We need a 3 kW three-phase induction motor, two-pole, with both feet and a flange, for builders of pumps, conveyors and small compressors who want one motor they can mount either way. We'd make 20,000 a year. It sits in the middle of the market: cost matters a lot, but it has to last. It runs all day in wet, dusty sheds on 50 Hz, 230 or 400 V, turning either way. Make it IP55, insulation class F and IE3 (87.1 percent for this size). No opening may let a finger (12 mm probe) reach anything moving. It must ride through jams at three times rated torque and take a 900 N belt pull at the middle of the shaft end, with 20,000 hours before new bearings.

The interfaces are IEC 60072. Shaft end 28 j6 x 60 with an 8 x 7 key and an M10 end thread, its shoulder level with the flange face. Flange FF215: 250 across, spigot 180 j6 x 4, four 14.5 holes on 215 at 45 degrees. Feet 112M: axis 112 above the soles, 12 mm holes at 190 x 140, the first pair 70 behind the shoulder. Customers want two M25 cable entries, earth points inside and outside, a signal for their relay when the windings overheat, and something to hook a hoist to. Keep it under 350 mm behind the flange face, 210 mm above the axis and 50 kg.

We're an iron foundry with a machine shop and a winding shop. Our die-casting cell runs one general-purpose housing alloy, and it isn't going to be changed over for this job.

# The design

**What the shaft and the windings must bear**

At about 2930 rpm, 3 kW is 9.8 N m (3000 / 307 rad/s), so a jam asks for 29.4 N m, say 30. I estimate that the motor itself can pull 37 N m before it stalls, so every piece in the torque path is sized for 37.

The belt's 900 N acts 30 mm ahead of the shoulder. With bearing centres at 24 and 248 mm behind the flange face, the front bearing sees 900 x 278 / 224 = 1.12 kN, say 1.2 kN with the rotor's weight.

IP55 rules out blowing air through the windings. The heat has to leave through the frame's outside.

**An iron frame that keeps its grip when hot**

The frame is one iron casting with fins along the barrel, feet, box pad and lugs. The alternative is aluminium, which is lighter. But 50 kg leaves room for iron, and aluminium grows away from the steel core: 80 K x 11e-6 x 175 mm is 0.15 mm, while the core is only 0.08 mm larger than its seat. It would need a much tighter fit or a pin. Iron grows almost as the core does.

The core is pressed in from the fan end up to a 1 mm shoulder. The 6 mm barrel wall grips it at about 3 MPa (110,000 x 0.04 x 6 / 90.5²). Over 88 mm of seat, at a friction of 0.1, that holds more than 1,000 N m.

The casting is made on its side round three cores. Fins are 3.8 mm at the tip with 1.2 degrees of draft a side. The 14 mm feet and the lugs are much thicker than the barrel, so they will need chills and risers.

**Enough iron and copper for two poles**

A phase has four coils of 38 turns, 152 in all, in eight of 24 slots. At 230 V the pole flux is 230 / (4.44 x 50 x 152 x 0.96) = 7.1 mWb. Half of it passes through the 20.4 mm of core behind the slots, at 1.6 T over a 110 mm stack. A 90 mm stack would save iron but, with the same turns, push this to 1.9 T, deep in saturation.

Two 1.0 mm wires in hand carry 5.8 A at 3.7 A/mm². They put 60 mm² of copper into a 152 mm² slot, a 39 percent fill that can still be drawn in by machine.

The phases go in one after another, each lying over the last at both ends. Aramid liners, separators and papers part them, and glass-polyester channels close the slots. The end turns take 46 mm at each end of the core.

**A cage of pure aluminium**

Our housing alloy, A380, conducts about half as well as pure rotor aluminium. A cage cast in it would lose 140 W and hold the motor to 3000 / 3470, or 86.5 percent, short of the 87.1 for IE3. A longer core could win some back, but at 0.13 kg of lamination steel per mm. Copper bars would cure it, but 20 bars a rotor means 400,000 a year to insert and braze. So an outside rotor foundry casts the cage in 99.7 percent aluminium, which halves its loss to 70 W and leaves our own cell on its alloy. The bars are 106 mm² each, with deep L-shaped end rings. Paddles on the rings stir the inside air.

The rotor core is shrunk onto a C45 shaft, 0.06 mm tight on 38 mm, up to a collar. It is then ground true to the journals.

**Keeping a 0.4 mm air gap**

Separate iron end shields sit in turned registers. Casting the flange onto the frame would save a joint, but the front bearing's circlip would then have to be fitted some 200 mm down the bore. With a separate shield it is clipped in on the bench.

The spigots have 0.03 mm of nominal play, at most about 0.08 with tolerances, so they can put the rotor 0.04 mm off centre. The belt bends the shaft by about 0.01 mm at the rotor. Both are small against 0.4 mm.

The bearings are 6206, shielded and greased for life. The front one is fixed by circlips. The rear one slides as the shaft warms, against a wave washer of about 120 N. Nitrile lip seals close both shaft exits.

**Moving the heat**

Losses come to about 400 W by estimate. With air warming by 15 K that needs 400 / (1.2 x 1005 x 15) = 0.022 m³/s.

A moulded 164 mm fan with straight radial blades works in either direction. Curved blades would be quieter but suit only one. A deep-drawn 1 mm steel cowl turns the air along the fins. Its grille holes are 8 mm square, and a rim on the rear shield narrows the outlet to 10.5 mm.

**One box for two voltages**

Six brass studs stand in two rows, 20 mm apart both ways. Three links join them across the rows for 230 V, and two of these along one row for 400 V. Six loose leads to splice on site would be cheaper but easier to miswire.

The box and lid are die cast in A380. Their 2 mm nitrile gaskets are squeezed to 1.6 mm, where metal collars stop them. The box gasket is a whole sheet that grips each lead and keeps dropped nuts out of the motor.

Three thermistors rated 150 C, one in each phase, run to their own terminal. Earth screws sit in the box and on the frame. The box is earthed through faced collars on the frame's bare pad, and the lid through serrated washers that cut its paint.

**How the rest is made and bought**

At 20,000 a year, laminations are stamped and interlocked, links and rating plate are blanked, and gaskets and papers are cut on steel-rule dies. The terminal board is compression moulded. Bearings, seals, keys, circlips, screws, cable gland, plug and eye bolt are catalogue items.

**Order of assembly**

1. Line the slots, draw in the phases with their papers, bury the thermistors, lace and varnish.
2. Press the stator into the frame.
3. Have the cage cast into the rotor core at the rotor foundry, shrink the core onto the shaft, grind, balance, and fit bearings and flange shield.
4. Slide the rotor in, then fit the rear shield, screws and seals.
5. Fit fan key, fan, circlip, cowl and eye bolt.
6. Fit box, board, leads, links, entries and lid, then rating plate and drive key.

**Check against the brief**

- **Interfaces:** met; shaft end, flange and feet are to the IEC sizes, with two M25 entries. The wells for the shield screws interrupt the 180 mm spigot in three places. The flange reaches 13 mm below the soles, so a foot-mounted motor needs a raised base.
- **Size and mass:** met, at 312 mm behind the flange face, 186 mm above the axis and about 43 kg, against 350 mm, 210 mm and 50 kg.
- **Efficiency:** not shown yet. By estimate 3000 / 3400 is 88.2 percent against 87.1, but IE3 allows only 444 W of losses, too close to an estimated 400. They have to be worked out one by one before release, and the core lengthened if they exceed 444 W. The price of the outside cage is a bought operation and freight on every rotor. The pure aluminium cage also lowers the starting torque, which has to be tested along with the efficiency.
- **Jams at 30 N m:** met for strength, as the torque path holds 37. The drive key sees 23 MPa (2640 N on 42 x 2.7 mm), while C45 yields above 300 MPa. The rotor core's shrink fit presses at about 80 MPa (210,000 x 0.06 / 38 x (1 - 38² / 53²) / 2, counting only the steel inside the bars), which holds over 1,000 N m. Three M8 screws tightened to 20 N m clamp the flange shield with about 37 kN, good for over 300 N m at a friction of 0.1. The motor's own peak torque is to be tested.
- **Belt pull:** met. The shaft sees 18 MPa in bending at the 28.6 mm circlip groove (41.4 N m / 2297 mm³). A notch factor of about 3 makes that 54 MPa, against some 250 MPa that C45 endures in rotating bending.
- **20,000 hours:** met for bearing fatigue, (20.3 / 1.2)³ million turns or 27,500 hours. Grease and seal life are to be tested.
- **Finger safety:** met for the fan; 8 and 10.5 mm openings against a 12 mm probe. The coupling or pulley on the shaft end needs the installer's guard.
- **Either direction, both voltages, earth points, overheat signal:** met.
- **Hoisting:** met, with an eye bolt rated for 140 kg.
- **IP55, continuous duty and class F temperature:** to be tested.
- **Cost:** not costed. The outside casting of the cage, the frame's chills and risers and the brushing of the cowl's cut edges are the items to watch.

design.py (build123d, millimetres) builds the pieces and their assembly, and ends with product, the parts list, where each made piece names the folder of its shop programs. Its other words: bodies: what moves as one, the first standing still; joins: how the copies of a body hold; joints: a tree, each at 0 in the pose drawn; flexible: thin and springy; order: each copy with the way it comes from, and how far; show: about six seconds of the product at work; stands: false if it is held, hung or bolted down; mounted: what a wall, door or bench holds; yearly: how many are made in a year; spec: the ratings, loads, sizes and flows of such a product; harnesses: wires and cables with their ends, holds and runs, cut to length; tolerances: datums, sizes and fits that matter, by piece. Part 1 of 2:

FILE: design.py
"""Three-phase cage motor, 3 kW, 2-pole, with feet and flange (IEC form B35)."""

from math import cos, radians, sin, sqrt, tan

from build123d import *


# Pieces round the shaft are built along z, from the flange face towards the fan, with y up.
# Flange: IEC 60072 FF215
FLANGE_R, FLANGE_T = 125, 12
SPIGOT_R, SPIGOT_H = 90, 4
EDGE, BREAK = 0.5, 0.3  # chamfers on the edges of rim and spigot, and of holes and wells
FLANGE_HOLE_R, FLANGE_HOLE = 107.5, 14.5
NUT_SEAT_D, NUT_SEAT_Z = 26, 11  # spot faces on the back for M12 washers
DISH_R, DISH_Z, NOSE_Z = 84, 8, 5.5
WELL_D, WELL_DEPTH = 32, 8.5  # counterbores that sink the shield screws below the mating face
WELL_BOSS = 1  # their bosses lie so far below the spigot's face
WELL_ARC = 210  # degrees of a well's edge on the flange face that are broken, clear of the spigot

# Feet: IEC 60072 112M
AXIS_HEIGHT, FOOT_A, FOOT_B, FOOT_C, FOOT_HOLE = 112, 190, 140, 70, 12
FOOT_IN, FOOT_OUT, FOOT_T, FOOT_L = 67, 113, 14, 176
FOOT_MID = FOOT_C + FOOT_B / 2
ARCH_X, ARCH_W, ARCH_H = 91, 28, 3

# Frame
FRAME_FRONT, FRAME_REAR = 40, 238
BARREL_R = 93.5
REGISTER_R, REGISTER_L, REGISTER_PLAY = 88.5, 5, 0.015  # a transition fit that the shield screws draw home
FIN_TIP, FIN_DRAFT = 3.8, 1.2  # the thinnest wall that iron fills
SIDE_PITCH, SIDE_REACH = 14, (106, 107, 108, 107, 106, 103, 99)  # from the second fin below the axis upward
TOP_PITCH, TOP_REACH = 15.5, (105, 104, 102, 98)  # from the middle outward
SCREW_R, LUG_R, LUG_L = 96, 9, 21
LUG_ANGLES = (90, 210, 330)
LUG_THREAD = 15.5
PAD_Z, PAD_TOP, PAD_W = 87, 116, 90
PLATE_L, PLATE_W, PLATE_T, PLATE_PINS, PLATE_LEAN = 79, 25, 0.6, 73, 6
PLATE_AT = (60, 86.5, 113)
PIN_D, PIN_DEPTH = 2, 5
EYE_Z, EYE_SEAT, EYE_BOSS_R, EYE_THREAD = 164, 111, 11, 15  # for a DIN 580 M8 eye bolt behind the box
EARTH_SPOT_D, EARTH_SPOT = 14, 1.5  # bare seat of the outer earth screw

# Stator
STATOR_R, STATOR_BORE_R, CORE_L, CORE_FRONT, LAMINATION = 87.5, 48, 110, 92, 0.5
STATOR_GRIP = 0.04  # interference on the radius
STATOR_STOP, RUN_OUT, RUN_OUT_L = 1, 0.15, 22  # the core is pressed home on a shoulder, behind which its seat runs out
SLOTS, TOOTH_W, SLOT_R, SLOT_MOUTH, TOOTH_TIP = 24, 6, 62, 3, 1
FILM_T, CUFF, SEPARATOR_FOLD = 0.3, 4, 1
WEDGE_T, WEDGE_LAP, WEDGE_FOLD = 0.6, 4, 0.5
HEAD_IN, HEAD_OUT, TIER = 67.2, 81.5, 17  # end turns of the first two phases, folded back behind the slots
LAST_HEAD_IN, LAST_HEAD_H = 50, 8  # those of the last phase, pressed flat over them
PHASES = "WVU"  # in the order in which they are drawn in
TURNS, VOLTS, AMPS = 38, 230, 5.8  # of one coil, and of one phase
SENSOR_D, SENSOR_L = 3, 9
CORE_MID, CORE_REAR = CORE_FRONT + CORE_L / 2, CORE_FRONT + CORE_L
SLOT_TOP = STATOR_BORE_R + TOOTH_TIP
FLANK = radians(180 / SLOTS)
SLOT_ROUND = SLOT_R * sin(FLANK) - TOOTH_W / 2
LINER_L = CORE_L + 2 * CUFF
HEAD_H = TIER - FILM_T
HEADS = [(HEAD_IN, HEAD_H), (HEAD_IN, HEAD_H), (LAST_HEAD_IN, LAST_HEAD_H)]
HEAD_Z = [LINER_L / 2 + tier * TIER + height / 2 for tier, (_, height) in enumerate(HEADS)]
BELTS = [Rot(Z=120 - 120 * tier) for tier in range(3)]

# Rotor
AIR_GAP, BARS, SKEW = 0.4, 20, 360 / SLOTS
# bars of 106 mm2 and deep rings give 2930 rpm in pure aluminium; A380 conducts half as well and would miss IE3
BAR_IN, BAR_OUT, ROTOR_TOOTH = 28, 42.9, 5.8
RING_IN, RING_OUT, RING_H, PADDLES, PADDLE_H = 21, 47, 8, 10, 15
PEG_R, PEG_H = 39, 7  # pegs for balance washers
GATE_W, GATE_H = 14, 5.5
ROTOR_R = STATOR_BORE_R - AIR_GAP

# Shaft: IEC 60072 end 28 j6 x 60, DIN 6885 keys, DIN 332 M10 centre
END_R, END_L, END_THREAD, END_THREAD_L = 14, 60, 10, 22
BEARING_BORE_R = 15
JOURNAL_R = BEARING_BORE_R + 0.005  # 30 k6
BODY_R, SEAT_R, SEAT_GRIP, STOP_R, STOP_L = 18, 19, 0.03, 20, 5  # the rotor core lands on a collar
FAN_SEAT_R, FAN_GRIP, FAN_RIB_W = 12.5, 0.1, 2  # ribs in the fan's bore grip its seat
KEY_W, KEY_H, KEYWAY, DRIVE_KEY_L = 8, 7, 4, 50
FAN_KEY_L, KEYWAY_W = 20, KEY_W - 0.03  # P9 keyways grip their keys

# Bearings 6206, DIN 3760 seals, DIN 472 and DIN 471 circlips
BEARING_R, BEARING_W, FRONT_BEARING, REAR_BEARING = 31, 16, 16, 240
FLOOR_R, WAVE_H, SLIDE_PLAY = 25.5, 2.8, 0.015
SEAL_R, SEAL_W = 21, 7
BORE_GROOVE_R, BORE_GROOVE_W = 32.5, 2.15
SHAFT_GROOVE_R, SHAFT_GROOVE_W, FAN_GROOVE_R, FAN_GROOVE_W = 14.3, 1.6, 11.95, 1.3
FRONT_SHOULDER = FRONT_BEARING + BEARING_W
REAR_FLOOR = REAR_BEARING + BEARING_W + WAVE_H

# Rear shield, fan and cowl
HUB_R, DRUM_IN, DRUM_FLOOR, SHIELD_PARTING, EAR_REAR, SHIELD_REAR = 38, 85, 253, 257, 260, 267
GUARD_R = 96  # a rim that narrows the air outlet to less than a finger
FAN_Z, FAN_R, FAN_HUB_L, FAN_WALL, BLADES, BLADE_H = 270, 82, 24, 2.5, 7, 26
FAN_FILLET, BLADE_BLEND = FAN_WALL / 2, 1.5  # where blades and hub meet the disc, and each other
FAN_CLIP_Z, SHAFT_REAR = FAN_Z + FAN_HUB_L, FAN_Z + FAN_HUB_L + 5
COWL_R, COWL_T, COWL_END_R, COWL_ROUND = 107.5, 1, 100, 16
COWL_FRONT, COWL_CREASE, COWL_REAR, COWL_SCREW_Z = 237, 265, 312, 251
GRILLE_R, GRILLE_HOLE, GRILLE_PITCH = 72, 8, 10.5
COWL_BREAK = 0.2  # brushed off the cut edges of rim and grille
COWL_PLAY, EAR_LEAD = 0.2, 1.5  # room for paint and scatter, and a lead-in on the ears
EAR_R = COWL_R - COWL_T - COWL_PLAY

# Terminal box, built upward from its underside
GASKET_T, GASKET_GAP = 2, 1.6  # 40 Shore A, drawn free and squeezed by a fifth
COLLAR_R = 4  # collars round the screws stop the squeeze; the box's are faced, and earth it on the bare pad
SPOT_D, SPOT = 11, 0.5  # bare seats for the box screws and the earth screw
LEAD_X, LEAD_Y, LEAD_PITCH, LEAD_HOLE = -16, 22, 7, 3  # the box gasket grips each sleeved lead
SENSOR_HOLE_AT, SENSOR_HOLE = (-16, 0), 5
NECK_W, NECK_H, BOX_W, BOX_H, BOX_WALL, FLUTE_W = 89, 7.5, 114, 55, 3, 93
RIM_W, RIM_T, LID_PITCH = 121, 6.5, 106
BOX_FLOOR, BOX_PITCH, BOX_THREAD = 4, 70, 12
ENTRY_PITCH, ENTRY_Z, ENTRY_D, ENTRY_L = 44, 30.5, 25, 9  # EN 60423 M25 x 1.5
LID_W, LID_T, SKIRT_H, CROWN_W, CROWN_TOP, CROWN_H = 127, 3.5, 6.5, 98, 86, 8
BOARD_X, BOARD_L, BOARD_W, BOARD_T = 9, 58, 38, 10
STUD_PITCH, STUD_SEAT, BOARD_SEAT, LINK_W, LINK_T, LINK_HOLE = 20, 6, 5, 10, 1, 5.3
EARTH_AT, STRIP_AT, STRIP_H, BOSS_H, BOSS_THREAD = (-34, -23), (-32, 0), 6.4, 14, 9
NUT_H, LUG_T, WASHER_T, LOCK_T, SERRATED_T = 4.7, 0.8, {4: 0.8, 5: 1}, 0.5, {4: 0.5, 5: 0.6}

BASE = (Align.CENTER, Align.CENTER, Align.MIN)
STUDS = [(i * STUD_PITCH, side * STUD_PITCH / 2) for side in (-1, 1) for i in (-1, 0, 1)]
BOARD_SCREWS = [(side * STUD_PITCH / 2, 0) for side in (-1, 1)]
LEAD_HOLES = [(LEAD_X + i * LEAD_PITCH, side * LEAD_Y) for side in (-1, 1) for i in (-1, 0, 1)]
BALANCE_PEG = Rot(Z=90) * Pos(PEG_R, 0, CORE_L / 2 + RING_H)
EYE_PLANE = Plane((0, EYE_SEAT, EYE_Z), x_dir=(1, 0, 0), z_dir=(0, 1, 0))
PAD_PLANE = Plane((0, PAD_TOP, PAD_Z), x_dir=(0, 0, 1), z_dir=(0, 1, 0))
SOLE_PLANE = Plane((0, -AXIS_HEIGHT, FOOT_MID), x_dir=(0, 0, 1), z_dir=(0, 1, 0))
ENTRY_PLANE = Plane((0, -BOX_W / 2, ENTRY_Z), x_dir=(1, 0, 0), z_dir=(0, -1, 0))
PLATE_PLANE, TWIN_PLANE = (
    Plane((side * PLATE_AT[0], *PLATE_AT[1:]), x_dir=(0, 0, 1), z_dir=(side, tan(radians(PLATE_LEAN)), 0)) for side in (-1, 1))
EARTH_PLANE = Plane((PLATE_AT[0] - EARTH_SPOT, *PLATE_AT[1:]), x_dir=(0, 0, 1), z_dir=(1, 0, 0))
COWL_SCREWS = [Rot(Z=a) * Location((COWL_R, 0, COWL_SCREW_Z), (0, 90, 0)) for a in LUG_ANGLES]
GRILLE = [p.position for p in GridLocations(GRILLE_PITCH, GRILLE_PITCH, 15, 15) if 20 < p.position.length < GRILLE_R]


def outline(*corners):
    """A face through corners (u, v), or (u, v, radius) where they are rounded."""
    with BuildSketch() as shape:
        with BuildLine():
            Polyline(*[c[:2] for c in corners], close=True)
        make_face()
        for u, v, radius in (c for c in corners if len(c) == 3):
            fillet(shape.vertices().sort_by_distance((u, v, 0))[0], radius)
    return shape.sketch


def revolved(*corners):
    """A body of revolution about z through corners (r, z)."""
    with BuildPart() as body:
        with BuildSketch(Plane.XZ):
            add(outline(*corners))
        revolve(axis=Axis.Z)
    return body.part


def block(plane, length, width, radius, height, draft):
    """A drafted block with round corners that stands on a plane, or hangs from it."""
    with BuildPart() as body:
        with BuildSketch(plane):
            RectangleRounded(length, width, radius)
        extrude(amount=height, taper=draft)
    return body.part


def lug_places():
    return PolarLocations(SCREW_R, len(LUG_ANGLES), LUG_ANGLES[0])


def fin(offset, reach):
    """The section of a fin that points along +x from inside the barrel's wall."""
    root = sqrt((BARREL_R - 4) ** 2 - offset**2)
    tip, half = FIN_TIP / 2, FIN_TIP / 2 + (reach - root) * tan(radians(FIN_DRAFT))
    return outline((root, offset - half), (reach, offset - tip, 1.5), (reach, offset + tip, 1.5), (root, offset + half))


def finned_barrel():
    with BuildPart() as barrel:
        with BuildSketch(Plane.XY.offset(FRAME_FRONT)) as section:
            for i, reach in enumerate(SIDE_REACH, -2):
                add(fin(i * SIDE_PITCH, reach))
            for i, reach in enumerate(TOP_REACH):
                add(fin(-(i + 0.5) * TOP_PITCH, reach), rotation=90)
            for i, reach in enumerate(TOP_REACH[:-1]):  # between the feet
                add(fin((i + 0.5) * TOP_PITCH, reach), rotation=-90)
            mirror(about=Plane.YZ)
            Circle(BARREL_R)
            fillet([v for v in section.vertices() if abs(Vector(v.X, v.Y).length - BARREL_R) < 0.01], 2)
        extrude(amount=FRAME_REAR - FRAME_FRONT)
        # the fins slope down to the barrel at both ends
        add(revolved((0, FRAME_FRONT), (BARREL_R - 1, FRAME_FRONT), (108, FRAME_FRONT + 14), (116, FRAME_FRONT + 16),
                     (116, FRAME_REAR - 13), (108, FRAME_REAR - 11), (100, FRAME_REAR - 3), (BARREL_R - 1, FRAME_REAR), (0, FRAME_REAR)),
            mode=Mode.INTERSECT)
    return barrel.part


def frame_side():
    """What stands on each side of the barrel: foot, gusset, short fin and plate pad."""
    sole, top, end, low_fin = -AXIS_HEIGHT, FOOT_T - AXIS_HEIGHT, FOOT_L / 2, -3 * SIDE_PITCH
    with BuildPart() as side:
        with BuildSketch(Plane.XY.offset(FOOT_MID)):
            add(outline((FOOT_IN + 3, sole), (FOOT_OUT, sole), (FOOT_OUT, top), (77, top + 0.7, 3), (63, -64), (51, -73), (FOOT_IN, sole + 3)))
        extrude(amount=FOOT_L, both=True)
        with BuildSketch(SOLE_PLANE):  # draft on the ends
            add(outline((-end - 2.5, 0), (end + 2.5, 0), (end, FOOT_OUT + 1), (-end, FOOT_OUT + 1)))
        extrude(amount=AXIS_HEIGHT, mode=Mode.INTERSECT)
        fillet(side.faces().sort_by(Axis.X)[-1].edges().sort_by(Axis.Y)[1:], 2)
        with BuildSketch(SOLE_PLANE):
            with Locations((0, ARCH_X)):
                Rectangle(FOOT_L + 20, ARCH_W)
                with GridLocations(FOOT_B, 1, 2, 1):  # lands under the bolts
                    Rectangle(20, ARCH_W, mode=Mode.SUBTRACT)
        extrude(amount=ARCH_H, taper=30, mode=Mode.SUBTRACT)
        with BuildPart() as gusset:
            with BuildSketch(Plane.XY.offset(FOOT_MID)):
                add(outline((72, top - 2), (108, top - 2), (77, -48), (60, -66)))
            extrude(amount=10, both=True)
            add(block(Plane((55, -75, FOOT_MID), x_dir=(0, 1, 0), z_dir=(1, 0, 0)), 80, 18, 3, 55, 1.5), mode=Mode.INTERSECT)
            fillet(gusset.faces().sort_by(Axis.X)[-1].edges().sort_by(SortBy.LENGTH)[-2:], 1.5)
        for x, thick, front, rear in ((79, FIN_TIP + 2, 54, 185), (105, FIN_TIP, 72, 179)):  # short fin
            with BuildSketch(Plane.YZ.offset(x)):
                with Locations((low_fin, (front + rear) / 2)):
                    Rectangle(thick, rear - front)
        loft(ruled=True)
        with BuildSketch(TWIN_PLANE):  # pad for the rating plate; its twin takes the outer earth screw
            with Locations((0, -3 * TWIN_PLANE.y_dir.Y)):
                RectangleRounded(PLATE_L + 6, PLATE_W + 6, 3)
        with BuildSketch(Plane((3.5 * TOP_PITCH, PLATE_AT[1] - 2.8, PLATE_AT[2]), x_dir=(0, 0, 1), z_dir=(1, 0, 0))):
            RectangleRounded(PLATE_L + 10, PLATE_W + 6, 3)
        loft(ruled=True)
    return side.part


def frame_casting():
    """The frame's outside as cast, still solid."""
    with BuildPart() as casting:
        add(frame_side())
        mirror(about=Plane.YZ)
        add(finned_barrel())
        for z, way in ((FRAME_FRONT, 1), (FRAME_REAR, -1)):
            with BuildSketch(Plane.XY.offset(z)):
                for place, inward in zip(lug_places().local_locations, ((0, -1), (1, 0), (-1, 0))):
                    SlotCenterPoint(place.position + Vector(inward) * 10, place.position, 2 * LUG_R)
            extrude(amount=way * LUG_L)
        add(block(PAD_PLANE, PAD_W, PAD_W, 4, -40, 0))
        with BuildSketch(EYE_PLANE):
            Circle(EYE_BOSS_R)
        extrude(amount=STATOR_R - EYE_SEAT)
    return casting.part


def lead_well():
    """The hollow of the box pad, whose front half opens into the barrel."""
    with BuildPart() as well:
        with BuildSketch(PAD_PLANE.offset(10)) as mouth:
            Rectangle(BOX_PITCH + 4, BOX_PITCH + 4)
            with GridLocations(BOX_PITCH, BOX_PITCH, 2, 2):
                Circle(8, mode=Mode.SUBTRACT)
            with Locations((FRAME_FRONT - PAD_Z, 0)):
                Rectangle(2 * LUG_L + 8, 2 * LUG_R, mode=Mode.SUBTRACT)
            fillet(mouth.vertices(), 3)
        extrude(amount=-60)
        add(revolved((0, PAD_Z), (BARREL_R, PAD_Z), (BARREL_R, FRAME_REAR), (0, FRAME_REAR)), mode=Mode.SUBTRACT)
    return well.part


def register(face, way):
    """Corners of the seat for a shield's spigot, from the frame's end face inward."""
    return [(REGISTER_R + 0.5, face), (REGISTER_R, face + way * 0.5), (REGISTER_R, face + way * (REGISTER_L + 1))]


FRAME_BORE = [*register(FRAME_FRONT, 1), (STATOR_R - STATOR_STOP, FRAME_FRONT + REGISTER_L + 3), (STATOR_R - STATOR_STOP, CORE_FRONT),
              (STATOR_R + RUN_OUT, CORE_FRONT), (STATOR_R + RUN_OUT, CORE_FRONT + RUN_OUT_L), (STATOR_R, CORE_FRONT + RUN_OUT_L),
              (STATOR_R, CORE_REAR + 2), (STATOR_R + 0.3, CORE_REAR + 5), (STATOR_R + 0.3, FRAME_REAR - REGISTER_L - 2),
              *register(FRAME_REAR, -1)[::-1]]


def make_frame():
    with BuildPart() as frame:
        add(frame_casting())
        add(revolved((0, FRAME_FRONT), *FRAME_BORE, (0, FRAME_REAR)), mode=Mode.SUBTRACT)
        add(lead_well(), mode=Mode.SUBTRACT)
        with Locations((0, 0, FRAME_FRONT), (0, 0, FRAME_REAR)), lug_places():
            Hole(4, LUG_THREAD)
        with Locations(PAD_PLANE), GridLocations(BOX_PITCH, BOX_PITCH, 2, 2):
            Hole(2.5, BOX_THREAD)
        with Locations(SOLE_PLANE), GridLocations(FOOT_B, FOOT_A, 2, 2):
            Hole(FOOT_HOLE / 2, FOOT_T + 2)
        with Locations(PLATE_PLANE), GridLocations(PLATE_PINS, 1, 2, 1):
            Hole(PIN_D / 2, PIN_DEPTH)
        with Locations(EARTH_PLANE):
            Cylinder(EARTH_SPOT_D / 2, 2 * EARTH_SPOT, align=BASE, mode=Mode.SUBTRACT)
            Hole(2.5, 9)
        with Locations(EYE_PLANE):
            Hole(4, EYE_THREAD)
    return frame.part


def flange_shield_body():
    """The flange shield as turned, before its holes."""
    spigot, tip = REGISTER_R - REGISTER_PLAY, FRAME_FRONT + REGISTER_L
    with BuildPart() as shield:
        with Locations((0, 0, WELL_BOSS - SPIGOT_H)), lug_places():  # bosses in the dish round the screw wells
            Cone(WELL_D / 2 + 5, WELL_D / 2 + 7, DISH_Z + SPIGOT_H, align=BASE)
        fillet(shield.edges().group_by(Axis.Z)[0], 2)
        Cylinder(DISH_R + 1, 60, mode=Mode.INTERSECT)
        add(revolved((SEAL_R + 0.4, NOSE_Z), (30, NOSE_Z), (DISH_R - 1, DISH_Z, 4), (DISH_R, EDGE - SPIGOT_H), (DISH_R + EDGE, -SPIGOT_H),
                     (SPIGOT_R - EDGE, -SPIGOT_H), (SPIGOT_R, EDGE - SPIGOT_H), (SPIGOT_R, 0),
                     (FLANGE_R - EDGE, 0), (FLANGE_R, EDGE), (FLANGE_R, FLANGE_T - EDGE), (FLANGE_R - EDGE, FLANGE_T),
                     (BARREL_R, FLANGE_T + 1, 3), (BARREL_R - 1, FRAME_FRONT), (spigot, FRAME_FRONT), (spigot, tip - 0.5), (spigot - 0.5, tip),
                     (DRUM_IN, tip), (DRUM_IN - 1.5, DISH_Z + 6, 4), (HUB_R + 1, NOSE_Z + 7, 4), (HUB_R, FRAME_FRONT),
                     (BEARING_R + 0.5, FRAME_FRONT), (BEARING_R, FRAME_FRONT - 1), (BEARING_R, FRONT_BEARING), (FLOOR_R, FRONT_BEARING),
                     (FLOOR_R, FRONT_BEARING - 1), (SEAL_R, FRONT_BEARING - 1), (SEAL_R, NOSE_Z + 1)))
        with Locations((0, 0, FLANGE_T)), lug_places():
            Cone(LUG_R + 2, LUG_R, FRAME_FRONT - FLANGE_T, align=BASE)
    return shield.part


def screw_well():
    """A counterbore whose edge is broken on spigot and boss, and on the flange face."""
    r, lead = WELL_D / 2, WELL_BOSS + BREAK
    with BuildPart() as well:
        add(revolved((0, -SPIGOT_H), (r + lead, -SPIGOT_H), (r, lead - SPIGOT_H), (r, WELL_DEPTH), (0, WELL_DEPTH)))
        with BuildSketch(Plane.XZ.rotated((0, 0, -WELL_ARC / 2))):
            add(outline((r - BREAK, 0), (r + BREAK, 0), (r - BREAK, 2 * BREAK)))
        revolve(axis=Axis.Z, revolution_arc=WELL_ARC)
    return well.part


def make_flange_shield():
    well = screw_well()
    with BuildPart() as shield:
        add(flange_shield_body())
        with Locations((0, 0, FRONT_SHOULDER)):
            Cylinder(BORE_GROOVE_R, BORE_GROOVE_W, align=BASE, mode=Mode.SUBTRACT)
        with PolarLocations(FLANGE_HOLE_R, 4, 45):
            Hole(FLANGE_HOLE / 2)
            with Locations((0, 0, NUT_SEAT_Z)):
                Cylinder(NUT_SEAT_D / 2, FLANGE_T, align=BASE, mode=Mode.SUBTRACT)
        chamfer(shield.edges().filter_by(GeomType.CIRCLE).group_by(SortBy.RADIUS).group(FLANGE_HOLE / 2), BREAK)
        with lug_places():
            add(well, mode=Mode.SUBTRACT)
            Hole(4.5)
    return shield.part


def ears(reach, front, rear):
    """The rear shield's three ears, which take its screws and carry the cowl."""
    with BuildPart() as body:
        for z in (front, rear):
            with BuildSketch(Plane.XY.offset(SHIELD_PARTING)), lug_places(), Locations((4, 0)):
                RectangleRounded(27, 2 * LUG_R + 3, 3)
            extrude(amount=z - SHIELD_PARTING, taper=1.5)
        Cylinder(reach, 2 * SHIELD_REAR, mode=Mode.INTERSECT)
    return body.part


def rear_shield_body():
    spigot, tip, back = REGISTER_R - REGISTER_PLAY, FRAME_REAR - REGISTER_L, DRUM_FLOOR + 5.5
    return revolved((SEAL_R, SHIELD_REAR - 1), (SEAL_R, REAR_FLOOR + 1), (FLOOR_R, REAR_FLOOR + 1), (FLOOR_R, REAR_FLOOR),
                    (BEARING_R + SLIDE_PLAY, REAR_FLOOR), (BEARING_R + SLIDE_PLAY, FRAME_REAR + 1), (BEARING_R + 0.5, FRAME_REAR),
                    (HUB_R, FRAME_REAR), (HUB_R + 0.6, DRUM_FLOOR, 3), (DRUM_IN - 3, DRUM_FLOOR), (DRUM_IN, DRUM_FLOOR - 3), (DRUM_IN, tip),
                    (spigot - 0.5, tip), (spigot, tip + 0.5), (spigot, FRAME_REAR), (BARREL_R - 1.5, FRAME_REAR),
                    (BARREL_R - 1, DRUM_FLOOR - 3, 3), (GUARD_R - 0.1, DRUM_FLOOR), (GUARD_R, SHIELD_PARTING),
                    (GUARD_R - 1, back), (HUB_R + 3, back, 3), (HUB_R - 3, SHIELD_REAR), (SEAL_R + 0.4, SHIELD_REAR))


def make_rear_shield():
    with BuildPart() as shield:
        add(rear_shield_body())
        add(ears(EAR_R, FRAME_REAR, EAR_REAR))
        add(revolved((EAR_R - EAR_LEAD, EAR_REAR), (EAR_R, EAR_REAR - 2 * EAR_LEAD), (COWL_R, EAR_REAR)), mode=Mode.SUBTRACT)
        with Locations((0, 0, FRAME_REAR)), lug_places():
            Hole(4.5)
        with Locations(*COWL_SCREWS):
            Hole(2.5, COWL_R - SCREW_R)
    return shield.part


def slot(inset, top, fold=0):
    """A stator slot between parallel teeth, drawn in by inset, from radius top to its round bottom."""
    radius = SLOT_ROUND - inset
    half = (top * sin(FLANK) - TOOTH_W / 2 - inset) / cos(FLANK)
    x, y = SLOT_R - radius * sin(FLANK), radius * cos(FLANK)
    with BuildSketch() as shape:
        with BuildLine():
            Polyline((x, y), (top, half), (top, -half), (x, -y))
            ThreePointArc((x, -y), (SLOT_R + radius, 0), (x, y))
        make_face()
        if fold:
            fillet(shape.vertices().group_by(Axis.X)[0], fold)
    return shape.sketch


def make_stator_core(stock=0):
    with BuildPart() as core:
        with BuildSketch():
            Circle(STATOR_R + STATOR_GRIP + stock)
            Circle(STATOR_BORE_R, mode=Mode.SUBTRACT)
            with PolarLocations(0, SLOTS, 180 / SLOTS):
                add(slot(0, SLOT_TOP), mode=Mode.SUBTRACT)
            with PolarLocations(STATOR_BORE_R, SLOTS, 180 / SLOTS):
                Rectangle(4 * TOOTH_TIP, SLOT_MOUTH, mode=Mode.SUBTRACT)
        extrude(amount=CORE_L / 2, both=True)
    return core.part


def make_slot_liner():  # class F insulation
    with BuildPart() as liner:
        with BuildSketch():
            add(slot(0, SLOT_TOP))
            add(slot(FILM_T, STATOR_BORE_R), mode=Mode.SUBTRACT)
        extrude(amount=LINER_L / 2, both=True)
    return liner.part


def make_slot_wedge():
    """A channel that caps the coil and laps both legs of the liner."""
    with BuildPart() as wedge:
        with BuildSketch():
            add(slot(FILM_T, SLOT_TOP, WEDGE_FOLD + WEDGE_T))
            add(slot(FILM_T + WEDGE_T, SLOT_TOP + WEDGE_T, WEDGE_FOLD), mode=Mode.SUBTRACT)
            Rectangle(2 * (SLOT_TOP + WEDGE_LAP), SLOT_R, mode=Mode.INTERSECT)
        extrude(amount=LINER_L / 2, both=True)
    return wedge.part


def phase_winding(tier):
    """One phase: four coils in two opposite belts of four slots. Each phase lies over the one before it at both ends."""
    # drawn as the room that the enamelled wire fills, with its end turns as whole rings
    (bore, height), reach = HEADS[tier], HEAD_Z[tier]
    with BuildSketch() as coil_side:
        add(slot(FILM_T + WEDGE_T, SLOT_TOP + WEDGE_T, WEDGE_FOLD))
        add(slot(FILM_T, SLOT_TOP + WEDGE_LAP))
    with BuildPart() as winding:
        with BuildSketch(), PolarLocations(0, 2), PolarLocations(0, 4, -540 / SLOTS, 60):
            add(coil_side.sketch)
        extrude(amount=reach, both=True)
        with BuildSketch(Plane.XZ), Locations(((bore + HEAD_OUT) / 2, 0)), GridLocations(1, 2 * reach, 1, 2):
            RectangleRounded(HEAD_OUT - bore, height, 2.5)
        revolve(axis=Axis.Z)
        for start in (-28, 152) if bore == HEAD_IN else ():  # each belt bends outward into the end turns
            with BuildSketch(Plane.XZ.rotated((0, 0, start))), Locations((SLOT_TOP + 14, 0)), GridLocations(1, 2 * reach, 1, 2):
                RectangleRounded(25, height - 1, 4)
            revolve(axis=Axis.Z, revolution_arc=56)
        with Locations(BELTS[tier].inverse() * Location((0, HEAD_OUT, -reach), (-90, 0, 0))):  # the wires part round the thermistor
            Hole(SENSOR_D / 2 + 0.02, SENSOR_L)
    return winding.part


def make_phase_winding_w():
    return phase_winding(0)


def make_phase_winding_v():
    return phase_winding(1)


def make_phase_winding_u():
    return phase_winding(2)


def ring(inner, outer, height):
    with BuildPart() as body:
        Cylinder(outer, height, align=BASE)
        Hole(inner)
    return body.part


def sector(radius, half_angle):
    """A slice of a circle about +x."""
    with BuildSketch() as shape:
        with BuildLine():
            arc = CenterArc((0, 0), radius, -half_angle, 2 * half_angle)
            Polyline(arc @ 1, (0, 0), arc @ 0)
        make_face()
    return shape.sketch


def make_phase_paper():
    """Covers a phase's end turns and both its belts, under the next phase."""
    with BuildPart() as paper:
        with BuildSketch():
            Circle(HEAD_OUT + 1)
            Circle(SLOT_TOP, mode=Mode.SUBTRACT)
            with PolarLocations(0, 2, 90):
                add(sector(HEAD_IN - FILM_T, 59), mode=Mode.SUBTRACT)
        extrude(amount=FILM_T)
    return paper.part


def make_phase_separator():
    """Lines a phase's end turns from belt to belt, where the coils of the later phases cross them."""
    with BuildSketch() as room:
        add(sector(HEAD_IN, 60))
        fillet(room.vertices().group_by(Axis.X)[-1], SEPARATOR_FOLD + FILM_T)
    with BuildPart() as separator:
        with BuildSketch():
            add(room.sketch)
            offset(room.sketch, -FILM_T, mode=Mode.SUBTRACT)
            Circle(SLOT_TOP, mode=Mode.SUBTRACT)
        extrude(amount=HEAD_H / 2, both=True)
    return separator.part


def rotor_bars():
    """Drop-shaped bars between parallel teeth, skewed by one stator slot."""
    flank = radians(180 / BARS)
    big, small = (r * sin(flank) - ROTOR_TOOTH / 2 for r in (BAR_OUT, BAR_IN))
    (x0, y0), (x1, y1) = ((r - radius * sin(flank), radius * cos(flank)) for r, radius in ((BAR_OUT, big), (BAR_IN, small)))
    with BuildSketch(Plane.XY.offset(-CORE_L / 2)) as drop:
        with BuildLine():
            ThreePointArc((x0, -y0), (BAR_OUT + big, 0), (x0, y0))
            Line((x0, y0), (x1, y1))
            ThreePointArc((x1, y1), (BAR_IN - small, 0), (x1, -y1))
            Line((x1, -y1), (x0, -y0))
        make_face()
    bar = Solid.extrude_linear_with_rotation(drop.sketch.face(), (0, 0, -CORE_L / 2), (0, 0, CORE_L), SKEW)
    return [Rot(Z=i * 360 / BARS) * bar for i in range(BARS)]


def make_rotor_core(stock=0, bore_stock=0):
    with BuildPart() as core:
        Cylinder(ROTOR_R + stock, CORE_L)
        Hole(SEAT_R - bore_stock)
        add(rotor_bars(), mode=Mode.SUBTRACT)
    return core.part


def end_ring():
    """One end of the cage, with its paddles and the pegs for balance washers."""
    face, top = CORE_L / 2, CORE_L / 2 + RING_H
    with BuildPart() as end:
        # an L section, as a solid ring of this area is too thick to cast sound
        add(revolved((RING_IN, face), (RING_OUT, face), (RING_OUT - 0.5, top, 1), (RING_IN + RING_H, top, 1),
                     (RING_IN + RING_H - 0.4, top + PADDLE_H, 1), (RING_IN + 0.6, top + PADDLE_H, 1)))
        add(block(Plane((RING_OUT - 4, 0, face)), 8, GATE_W + 2, 1, GATE_H + 0.5, 0.6))  # flat on which the gate is sheared off
        with Locations((0, 0, top)):
            with PolarLocations((RING_IN + RING_OUT) / 2, PADDLES):
                add(block(Plane.XY, 21, 3.5, 1.2, PADDLE_H - 1.5, 2))
            with PolarLocations(PEG_R, PADDLES, 180 / PADDLES):
                Cone(2.3, 2, PEG_H, align=BASE)
    return end.part


def make_cage():
    with BuildPart() as cage:
        add(end_ring())
        with Locations(BALANCE_PEG):  # peened over its washer; which pegs, and how many, differs from rotor to rotor
            Cylinder(3, PEG_H, align=BASE, mode=Mode.SUBTRACT)
            add(revolved((0, 0), (2.65, 0), (2.65, WASHER_T[5]), (3.6, WASHER_T[5]), (3.6, WASHER_T[5] + 2, 0.6), (0, WASHER_T[5] + 2)))
        mirror(about=Plane.XY)
        add(rotor_bars())
    return cage.part


SHAFT_FRONT_HALF = [(END_R - 1, -END_L), (END_R, 1 - END_L), (END_R, 0), (JOURNAL_R - 0.3, 0), (JOURNAL_R, 1), (JOURNAL_R, FRONT_SHOULDER),
                    (BODY_R, FRONT_SHOULDER), (BODY_R, CORE_FRONT - 4), (SEAT_R + SEAT_GRIP, CORE_FRONT), (SEAT_R + SEAT_GRIP, CORE_REAR), (STOP_R, CORE_REAR)]
SHAFT_REAR_HALF = [(FAN_SEAT_R - 1, SHAFT_REAR), (FAN_SEAT_R, SHAFT_REAR - 1.5), (FAN_SEAT_R, FAN_Z), (JOURNAL_R - 0.3, FAN_Z), (JOURNAL_R, FAN_Z - 1),
                   (JOURNAL_R, REAR_BEARING), (BODY_R, REAR_BEARING), (BODY_R, CORE_REAR + STOP_L + 4), (STOP_R, CORE_REAR + STOP_L)]
KEYS = [(END_R, -END_L / 2, DRIVE_KEY_L), (FAN_SEAT_R, FAN_Z + FAN_HUB_L / 2, FAN_KEY_L)]
KEY_PLANES = [Plane((0, r - KEYWAY, z), x_dir=(0, 0, 1), z_dir=(0, 1, 0)) for r, z, _ in KEYS]
GROOVES = [(SHAFT_GROOVE_R, FRONT_BEARING - SHAFT_GROOVE_W, SHAFT_GROOVE_W), (FAN_GROOVE_R, FAN_CLIP_Z, FAN_GROOVE_W)]


def make_shaft():
    with BuildPart() as shaft:
        add(revolved((0, -END_L), *SHAFT_FRONT_HALF, *SHAFT_REAR_HALF[::-1], (2.5, SHAFT_REAR), (0, SHAFT_REAR - 2.5 / tan(radians(30)))))
        with Locations(Location((0, 0, -END_L), (180, 0, 0))):
            CounterSinkHole(END_THREAD / 2, END_THREAD / 2 + 1, END_THREAD_L, 60)
        for floor, z, width in GROOVES:
            with Locations((0, 0, z)):
                add(ring(floor, BODY_R, width), mode=Mode.SUBTRACT)
        for plane, (*_, length) in zip(KEY_PLANES, KEYS):
            with BuildSketch(plane):
                SlotCenterToCenter(length - KEY_W, KEYWAY_W)
            extrude(amount=KEY_H, mode=Mode.SUBTRACT)
    return shaft.part


def make_fan():
    """Pressed over seat and key, up to the shoulder of the journal."""
    bore, keyway = FAN_SEAT_R + 0.4, FAN_SEAT_R + KEY_H - KEYWAY + 0.5
    with BuildPart() as fan:
        with BuildSketch():
            Circle(FAN_SEAT_R + 3.5)
            with Locations((0, keyway - 2)):
                RectangleRounded(KEY_W + 7, 11, 3)
        extrude(amount=FAN_HUB_L, taper=0.7)
        with BuildPart():
            with BuildSketch(), PolarLocations((FAN_R + FAN_SEAT_R) / 2, BLADES, -90):
                Rectangle(FAN_R - FAN_SEAT_R - 1, FAN_WALL)
            extrude(amount=BLADE_H, taper=1)
            add(revolved((0, 0), (FAN_R, 0), (FAN_R - 3, BLADE_H, 8), (45, BLADE_H), (FAN_SEAT_R, 14), (0, 14)), mode=Mode.INTERSECT)
        fillet(fan.edges(Select.NEW).sort_by(SortBy.LENGTH)[-2 * BLADES:], BLADE_BLEND)
        Cylinder(FAN_R + FAN_WALL, FAN_WALL, align=BASE)
        fillet(fan.edges(Select.NEW).group_by(Axis.Z)[-1], FAN_FILLET)
        Cylinder(FAN_R, BLADE_H, align=BASE, mode=Mode.INTERSECT)  # the fillets run out at the rim
        with BuildSketch():
            Circle(bore)
            Rectangle(KEY_W + 0.27, keyway, align=(Align.CENTER, Align.MIN))  # its draft wedges on the key
        extrude(amount=FAN_HUB_L, taper=0.52, mode=Mode.SUBTRACT)
        with BuildPart():  # straight ribs with a lead-in
            with BuildSketch(), PolarLocations(bore, 6, 0):
                Rectangle(2, FAN_RIB_W)
            extrude(amount=FAN_HUB_L)
            add(revolved((0, 0), (bore + 0.1, 0), (FAN_SEAT_R - FAN_GRIP, 2), (FAN_SEAT_R - FAN_GRIP, FAN_HUB_L), (0, FAN_HUB_L)), mode=Mode.SUBTRACT)
    return fan.part


def cowl_form(inset, mouth=COWL_FRONT):
    """All that lies within the cowl's outside (inset 0) or its inside (inset COWL_T)."""
    return revolved((0, mouth), (COWL_R - inset, mouth), (COWL_R - inset, COWL_CREASE),
                    (COWL_END_R - inset, COWL_REAR - inset, COWL_ROUND - inset), (0, COWL_REAR - inset))


def make_fan_cowl():
    with BuildPart() as cowl:
        add(cowl_form(0))
        add(cowl_form(COWL_T), mode=Mode.SUBTRACT)
        chamfer(cowl.edges().group_by(Axis.Z)[0], COWL_BREAK)
        with BuildSketch(Plane.XY.offset(COWL_REAR)), Locations(*GRILLE):
            Rectangle(GRILLE_HOLE, GRILLE_HOLE)
        extrude(amount=-COWL_T, mode=Mode.SUBTRACT)
        chamfer(cowl.edges().filter_by(GeomType.LINE).group_by(Axis.Z)[-1], COWL_BREAK)
        with Locations(*COWL_SCREWS):
            Hole(2.75, 3)
    return cowl.part


def box_outline(inset):
    """The box wall in plan, with a flute at each corner under the lid screws."""
    with BuildSketch() as plan:
        Rectangle(BOX_W - 2 * inset, FLUTE_W - 2 * inset)
        Rectangle(FLUTE_W - 2 * inset, BOX_W - 2 * inset)
        corners = plan.vertices().sort_by_distance((0, 0, 0))
        fillet(corners[4:], 4.5 - inset)
        fillet(plan.vertices().sort_by_distance((0, 0, 0))[:4], 4.5 + inset)
    return plan.sketch


BOX_BOSSES = [*[((BOARD_X + x, y), 4) for x, y in BOARD_SCREWS], (EARTH_AT, 4), (STRIP_AT, 2.5)]  # place and thread


def box_casting(stock=0):
    with BuildPart() as box:
        add(block(Plane.XY.offset(BOX_H), RIM_W, RIM_W, 3, -RIM_T, 1.5))
        with BuildSketch(Plane.XY.offset(BOX_H)):
            add(box_outline(-1))
        extrude(amount=NECK_H - BOX_H, taper=1)
        add(block(Plane.XY.offset(NECK_H), NECK_W, NECK_W, 4, -NECK_H, 2))
        with BuildSketch(Plane.XY.offset(BOX_H)):
            add(box_outline(BOX_WALL - 1))
            with Locations((0, -BOX_W / 2)):  # the entry wall is thicker for its threads
                Rectangle(BOX_W, 10, mode=Mode.SUBTRACT)
        extrude(amount=NECK_H + BOX_WALL - BOX_H, taper=1.4, mode=Mode.SUBTRACT)
        add(block(Plane.XY.offset(NECK_H + BOX_WALL), NECK_W - 2 * BOX_WALL, NECK_W - 2 * BOX_WALL, 3, BOX_FLOOR - NECK_H - BOX_WALL, 4),
            mode=Mode.SUBTRACT)
        with BuildSketch(Plane.XY.offset(BOX_FLOOR)):  # windows for the leads, and one for the thermistor wires
            with Locations((LEAD_X, -LEAD_Y), (LEAD_X, LEAD_Y)):
                SlotCenterToCenter(2 * LEAD_PITCH, 12)
            with Locations(SENSOR_HOLE_AT):
                Circle(6)
        extrude(amount=-BOX_FLOOR, taper=5, mode=Mode.SUBTRACT)
        for at, _ in BOX_BOSSES:
            with Locations((*at, BOX_FLOOR)):
                Cone(4.5, 4, BOSS_H - BOX_FLOOR + stock * (at == EARTH_AT), align=BASE)
        with Locations((BOARD_X, 0, BOX_FLOOR)), Locations(*BOARD_SCREWS):  # ribs carry the board's whole width
            add(block(Plane.XY, 3, BOARD_W - 2, 1, BOSS_H - BOX_FLOOR, 2))
        with Locations((STRIP_AT[0] - 9.4, STRIP_AT[1], BOX_FLOOR)):  # a rib keeps the sensor terminal from turning
            add(block(Plane.XY, 3.5, 14, 1, BOSS_H, 1.5))
        with Locations((0, 0, -GASKET_GAP - stock)), GridLocations(BOX_PITCH, BOX_PITCH, 2, 2):
            Cone(COLLAR_R - 0.1, COLLAR_R, GASKET_GAP + stock, align=BASE)
    return box.part


def make_terminal_box():
    with BuildPart() as box:
        add(box_casting())
        with GridLocations(BOX_PITCH, BOX_PITCH, 2, 2):
            Hole(2.75, BOX_FLOOR)
            with Locations((0, 0, BOX_FLOOR)):
                Hole(SPOT_D / 2, SPOT)
        with Locations((0, 0, BOX_H)), GridLocations(LID_PITCH, LID_PITCH, 2, 2):
            Hole(2, RIM_T)
        for at, thread in BOX_BOSSES:
            with Locations((*at, BOSS_H)):
                Hole(thread / 2, BOSS_THREAD)
        with Locations(ENTRY_PLANE), GridLocations(ENTRY_PITCH, 1, 2, 1):
            Hole(ENTRY_D / 2, 9)
            Cylinder(16, 1, align=BASE, mode=Mode.SUBTRACT)  # spot faces for the sealing rings
    return box.part


def crown(inset):
    """The lid's raised middle, with a facet at each corner that clears the screw."""
    with BuildPart() as body:
        for z, width in ((0, CROWN_W), (CROWN_H, CROWN_TOP)):
            with BuildSketch(Plane.XY.offset(z)):
                Rectangle(width - 2 * inset, width - 2 * inset)
        loft(ruled=True)
        fillet(body.edges().group_by(Axis.Z)[-1], 1.2)
        with BuildSketch():
            across = (CROWN_TOP + 2) * sqrt(2) - 3 * inset
            Rectangle(across, across, rotation=45)
        extrude(amount=CROWN_H, taper=8, mode=Mode.INTERSECT)
    return body.part


def make_lid():
    with BuildPart() as lid:
        add(block(Plane.XY.offset(-SKIRT_H), LID_W, LID_W, 4, SKIRT_H + LID_T, 1.5))
        fillet(lid.edges().group_by(Axis.Z)[-1], 1.2)
        with Locations((0, 0, LID_T)):
            add(crown(0))
        add(block(Plane.XY.offset(-SKIRT_H), RIM_W + 2, RIM_W + 2, 2.5, SKIRT_H, 3.5), mode=Mode.SUBTRACT)
        add(crown(2.5), mode=Mode.SUBTRACT)
        with Locations((0, 0, -GASKET_GAP)), GridLocations(LID_PITCH, LID_PITCH, 2, 2):
            Cone(COLLAR_R - 0.1, COLLAR_R, GASKET_GAP, align=BASE)
            Cone(2.25, 2.5, GASKET_GAP + LID_T, align=BASE, mode=Mode.SUBTRACT)
    return lid.part


def gasket_window(half, notch):
    """Corners of a gasket's opening, which steps in round the four screws."""
    quarter = [(half, -notch, 2), (half, notch, 2), (notch, notch, 5)]
    return [(x * c - y * s, x * s + y * c, r) for c, s in ((1, 0), (0, 1), (-1, 0), (0, -1)) for x, y, r in quarter]


def collar_holes(pitch):
    return [((x * pitch / 2, y * pitch / 2), 2 * COLLAR_R + 0.5) for x in (-1, 1) for y in (-1, 1)]


# the box gasket is a whole sheet that shuts the motor off from the box
BOX_GASKET = dict(width=PAD_W, holes=[*collar_holes(BOX_PITCH), *[(at, LEAD_HOLE) for at in LEAD_HOLES], (SENSOR_HOLE_AT, SENSOR_HOLE)])
LID_GASKET = dict(width=RIM_W, holes=collar_holes(LID_PITCH), window=gasket_window(55, 45))
GASKET_CORNER, PLATE_CORNER, PLATE_HOLE = 3, 2, 2.3


def gasket(width, holes, window=()):
    with BuildPart() as sheet:
        with BuildSketch():
            RectangleRounded(width, width, GASKET_CORNER)
            if window:
                add(outline(*window), mode=Mode.SUBTRACT)
            for at, d in holes:
                with Locations(at):
                    Circle(d / 2, mode=Mode.SUBTRACT)
        extrude(amount=GASKET_T / 2, both=True)
    return sheet.part


def make_box_gasket():
    return gasket(**BOX_GASKET)


def make_lid_gasket():
    return gasket(**LID_GASKET)


def make_terminal_board():
    with BuildPart() as board:
        add(block(Plane.XY, BOARD_L, BOARD_W, 4, BOARD_T, 1.5))
        with BuildSketch(), Locations(*STUDS):  # pockets that keep the studs' heads from turning
            RegularPolygon(4.2, 6, major_radius=False)
        extrude(amount=STUD_SEAT, taper=1, mode=Mode.SUBTRACT)
        with Locations(*STUDS), Locations((0, 0, STUD_SEAT)):
            Cone(LINK_HOLE / 2, LINK_HOLE / 2 + 0.1, BOARD_T - STUD_SEAT, align=BASE, mode=Mode.SUBTRACT)
        with Locations(*BOARD_SCREWS):
            Cone(2.15, 2.25, BOARD_SEAT, align=BASE, mode=Mode.SUBTRACT)
            with Locations((0, 0, BOARD_SEAT)):
                Cone(4.65, 4.8, BOARD_T - BOARD_SEAT, align=BASE, mode=Mode.SUBTRACT)
    return board.part


def make_link():
    """Across the stud rows for delta at 230 V, as fitted; along the far row for star at 400 V."""
    with BuildPart() as link:
        with BuildSketch():
            SlotCenterToCenter(STUD_PITCH, LINK_W)
        extrude(amount=LINK_T)
        with GridLocations(STUD_PITCH, 1, 2, 1):
            Hole(LINK_HOLE / 2)
    return link.part


def make_rating_plate():
    with BuildPart() as plate:
        add(block(Plane.XY, PLATE_L, PLATE_W, PLATE_CORNER, PLATE_T, 0))
        with GridLocations(PLATE_PINS, 1, 2, 1):
            Hole(PLATE_HOLE / 2)
    return plate.part


# Bought parts
def shank(d, length):
    return revolved((0, 0), (d / 2, 0), (d / 2, 0.12 * d - length), (0.38 * d, -length), (0, -length))


def hexagon(flats, z, height):
    with BuildPart() as body:
        with BuildSketch(Plane.XY.offset(z)):
            RegularPolygon(flats / 2, 6, major_radius=False)
        extrude(amount=height)
        edge, top = 0.05 * flats, z + height
        add(revolved((0, z), (0.49 * flats, z), (0.58 * flats, z + edge), (0.58 * flats, top - edge), (0.49 * flats, top), (0, top)),
            mode=Mode.INTERSECT)
    return body.part


def make_cap_screw(d, length):  # ISO 4762
    head, key = {2.5: (4.5, 2), 4: (7, 3), 5: (8.5, 4), 8: (13, 6)}[d]
    with BuildPart() as screw:
        Cylinder(head / 2, d, align=BASE)
        chamfer(screw.edges().sort_by(Axis.Z)[-1], d / 10)
        with BuildSketch(Plane.XY.offset(d)):
            RegularPolygon(key / 2, 6, major_radius=False)
        extrude(amount=-0.55 * d, mode=Mode.SUBTRACT)
        add(shank(d, length))
    return screw.part


def make_pan_screw(length):  # ISO 7045 M4
    with BuildPart() as screw:
        add(revolved((0, 0), (4, 0), (4, 3.1, 2), (0, 3.1)))
        for across, along in ((4.4, 1), (1, 4.4)):
            with BuildSketch(Plane.XY.offset(3.1)):
                Rectangle(across, along)
            extrude(amount=-2, mode=Mode.SUBTRACT)
        add(shank(4, length))
    return screw.part


def make_hex_screw(length):  # ISO 4017 M5
    return hexagon(8, 0, 3.5) + shank(5, length)


def make_nut():  # ISO 4032 M5
    return hexagon(8, 0, NUT_H) - Cylinder(2.5, 3 * NUT_H)


def make_washer(d):  # ISO 7089
    return ring(d / 2 + 0.15, d / 2 + 2.5, WASHER_T[d])


def make_lock_washer(d):  # DIN 137, pressed flat
    return ring(d / 2 + 0.15, d / 2 + 2.5, LOCK_T)


def make_serrated_washer(d):  # DIN 6798 J, pressed flat
    return ring(d / 2 + 0.15, d, SERRATED_T[d])


def make_eye_bolt():  # DIN 580 M8
    with BuildPart() as bolt:
        add(revolved((0, 0), (10, 0), (10, 2.7), (2.2, 6), (0, 6)))
        add(shank(8, 13))
        with Locations(Location((0, 0, 18.1), (90, 0, 0))):
            Torus(14, 4)
    return bolt.part


def make_plate_pin():  # ISO 8746 2 x 4
    return revolved((0, 0), (1.75, 0), (1.75, 1.2, 1.1), (0, 1.2)) + shank(PIN_D + 0.06, 4)


def make_key(length):  # DIN 6885 A
    with BuildPart() as key:
        with BuildSketch():
            SlotOverall(length, KEY_W)
        extrude(amount=KEY_H)
        chamfer(key.edges().filter_by(Plane.XY), 0.3)
    return key.part


def make_inner_ring():  # bearing 6206
    return revolved((BEARING_BORE_R, 0, 1), (20.1, 0), (20.1, 4), (18.2, 8), (20.1, 12), (20.1, BEARING_W), (BEARING_BORE_R, BEARING_W, 1))


def make_outer_ring():
    """The outer ring with its shields and the row of balls."""
    return revolved((20.15, 0), (BEARING_R, 0, 1), (BEARING_R, BEARING_W, 1), (20.15, BEARING_W), (20.15, 12), (18.25, 8), (20.15, 4))


def make_shaft_seal():  # DIN 3760 AS
    r = JOURNAL_R
    return revolved((r + 1.5, 0), (r + 2.5, 0), (r + 3, 0.6), (r + 3.5, 0), (SEAL_R - 0.5, 0), (SEAL_R, 0.7), (SEAL_R, SEAL_W - 0.7),
                    (SEAL_R - 0.5, SEAL_W), (SEAL_R - 1.7, SEAL_W), (SEAL_R - 1.7, 2), (r + 2.2, 2), (r + 2.5, 6.6), (r + 1.6, 6.6),
                    (r, 5), (r + 1.4, 1.6), (r, 0.7), (r, 0.3))


def make_wave_washer():  # 5.5 high when free, 120 N at its fitted height
    sheet = 0.7
    wave = (WAVE_H - sheet) / 2
    turns = [radians(a) for a in range(0, 360, 10)]
    rims = [Edge.make_spline([(r * cos(a), r * sin(a), wave + wave * cos(3 * a)) for a in turns], periodic=True) for r in (26.15, 30.8)]
    with BuildPart() as washer:
        extrude(Face.make_surface_from_curves(*rims), amount=sheet, dir=(0, 0, 1))
    return washer.part

def circlip(seat, width, lug, gap, thick):
    """A ring on its groove's floor at radius seat; width and lug are negative in a bore."""
    with BuildPart() as clip:
        with BuildSketch():
            Circle(max(seat, seat + width))
            Circle(min(seat, seat + width), mode=Mode.SUBTRACT)
            with PolarLocations(seat + 0.55 * lug, 2, -106, 64):
                Circle(abs(lug) / 2)
                Circle(1, mode=Mode.SUBTRACT)
            Rectangle(gap, 2 * seat, align=(Align.CENTER, Align.MAX), mode=Mode.SUBTRACT)
        extrude(amount=thick)
    return clip.part


def make_bearing_circlip():
    return circlip(BORE_GROOVE_R, -5, -7, 8, 2)


def make_shaft_circlip():
    return circlip(SHAFT_GROOVE_R, 3.5, 4.7, 4, SHAFT_GROOVE_W - 0.1)


def make_fan_circlip():
    return circlip(FAN_GROOVE_R, 3, 4.2, 4, FAN_GROOVE_W - 0.1)


def make_cable_gland():
    """Body, sealing ring and cap nut, not yet tightened and shut by its shipping disc."""
    with BuildPart() as gland:
        add(revolved((9, -ENTRY_L), (ENTRY_D / 2, -ENTRY_L), (ENTRY_D / 2, 0), (14.5, 0), (14.5, 1), (13, 1), (13, 12), (14.6, 12),
                     (14.6, 34, 4.5), (9, 34, 0.8), (9, 31), (0, 31), (0, 29.5), (9, 29.5)))
        add(hexagon(30, 1, 6.2))
        add(hexagon(30, 11, 15))
    return gland.part


def make_blanking_plug():
    with BuildPart() as plug:
        add(revolved((10, -ENTRY_L), (ENTRY_D / 2, -ENTRY_L), (ENTRY_D / 2, 0), (15.5, 0), (15.5, 3, 1), (7, 4.5, 30), (0, 4.5), (0, 0), (10, 0)))
        with BuildSketch(Plane.XY.offset(2)):
            Rectangle(10, 2.2, rotation=-55)
        extrude(amount=3, mode=Mode.SUBTRACT)
    return plug.part


def make_thermistor():
    return revolved((0, 0), (SENSOR_D / 2, 0), (SENSOR_D / 2, -SENSOR_L, 1), (0, -SENSOR_L))


# Terminal strip for the thermistors, drawn as sold with its screws open
TERMINAL_STRIP_POLES = 2  # poles
TERMINAL_STRIP_PITCH = 8  # pitch
TERMINAL_STRIP_L = 15  # length
TERMINAL_STRIP_W = 16.5  # width, along the wires
TERMINAL_STRIP_H = 13  # height
TERMINAL_STRIP_HOLE = 2.7  # fixing hole between poles
TERMINAL_STRIP_TUBE = 4.4  # brass tube diameter
TERMINAL_STRIP_BORE = 2.8  # wire hole
TERMINAL_STRIP_SCREW = 2.5  # clamp screw thread
TERMINAL_STRIP_HEAD = 4.0  # clamp screw's head, slotted, held in its shaft
TERMINAL_STRIP_SY = 4.2  # screws from the middle, along the wires


def make_terminal_strip_housing():
    mid = 1.2 + TERMINAL_STRIP_TUBE / 2
    with BuildPart() as housing:
        with BuildSketch():
            Rectangle(TERMINAL_STRIP_L - 2, TERMINAL_STRIP_HOLE + 2.4)  # the web that joins the poles
        extrude(amount=2.5)
        with GridLocations(TERMINAL_STRIP_PITCH, 1, TERMINAL_STRIP_POLES, 1):
            Box(TERMINAL_STRIP_PITCH - 1, TERMINAL_STRIP_W, mid + TERMINAL_STRIP_TUBE / 2 + 0.8, align=(Align.CENTER, Align.CENTER, Align.MIN))
            with Locations((0, -TERMINAL_STRIP_SY), (0, TERMINAL_STRIP_SY)):
                Cylinder(TERMINAL_STRIP_HEAD / 2 + 1.05, TERMINAL_STRIP_H, align=(Align.CENTER, Align.CENTER, Align.MIN))
        with GridLocations(TERMINAL_STRIP_PITCH, 1, TERMINAL_STRIP_POLES - 1, 1):
            Cylinder(TERMINAL_STRIP_HOLE / 2, 3 * TERMINAL_STRIP_H, mode=Mode.SUBTRACT)  # for the fixing screws, whose heads sit between the towers
        with GridLocations(TERMINAL_STRIP_PITCH, 1, TERMINAL_STRIP_POLES, 1):
            with Locations(Location((0, 0, mid), (90, 0, 0))):
                Cylinder(TERMINAL_STRIP_TUBE / 2 + 0.03, TERMINAL_STRIP_W + 1, mode=Mode.SUBTRACT)
            with Locations((0, -TERMINAL_STRIP_SY, mid), (0, TERMINAL_STRIP_SY, mid)):
                Cylinder(TERMINAL_STRIP_SCREW / 2 + 0.5, TERMINAL_STRIP_H, align=(Align.CENTER, Align.CENTER, Align.MIN), mode=Mode.SUBTRACT)
            with Locations((0, -TERMINAL_STRIP_SY, mid + TERMINAL_STRIP_TUBE / 2), (0, TERMINAL_STRIP_SY, mid + TERMINAL_STRIP_TUBE / 2)):
                Cylinder(TERMINAL_STRIP_HEAD / 2 + 0.25, TERMINAL_STRIP_H, align=(Align.CENTER, Align.CENTER, Align.MIN), mode=Mode.SUBTRACT)  # room for the head to come down
    return housing.part
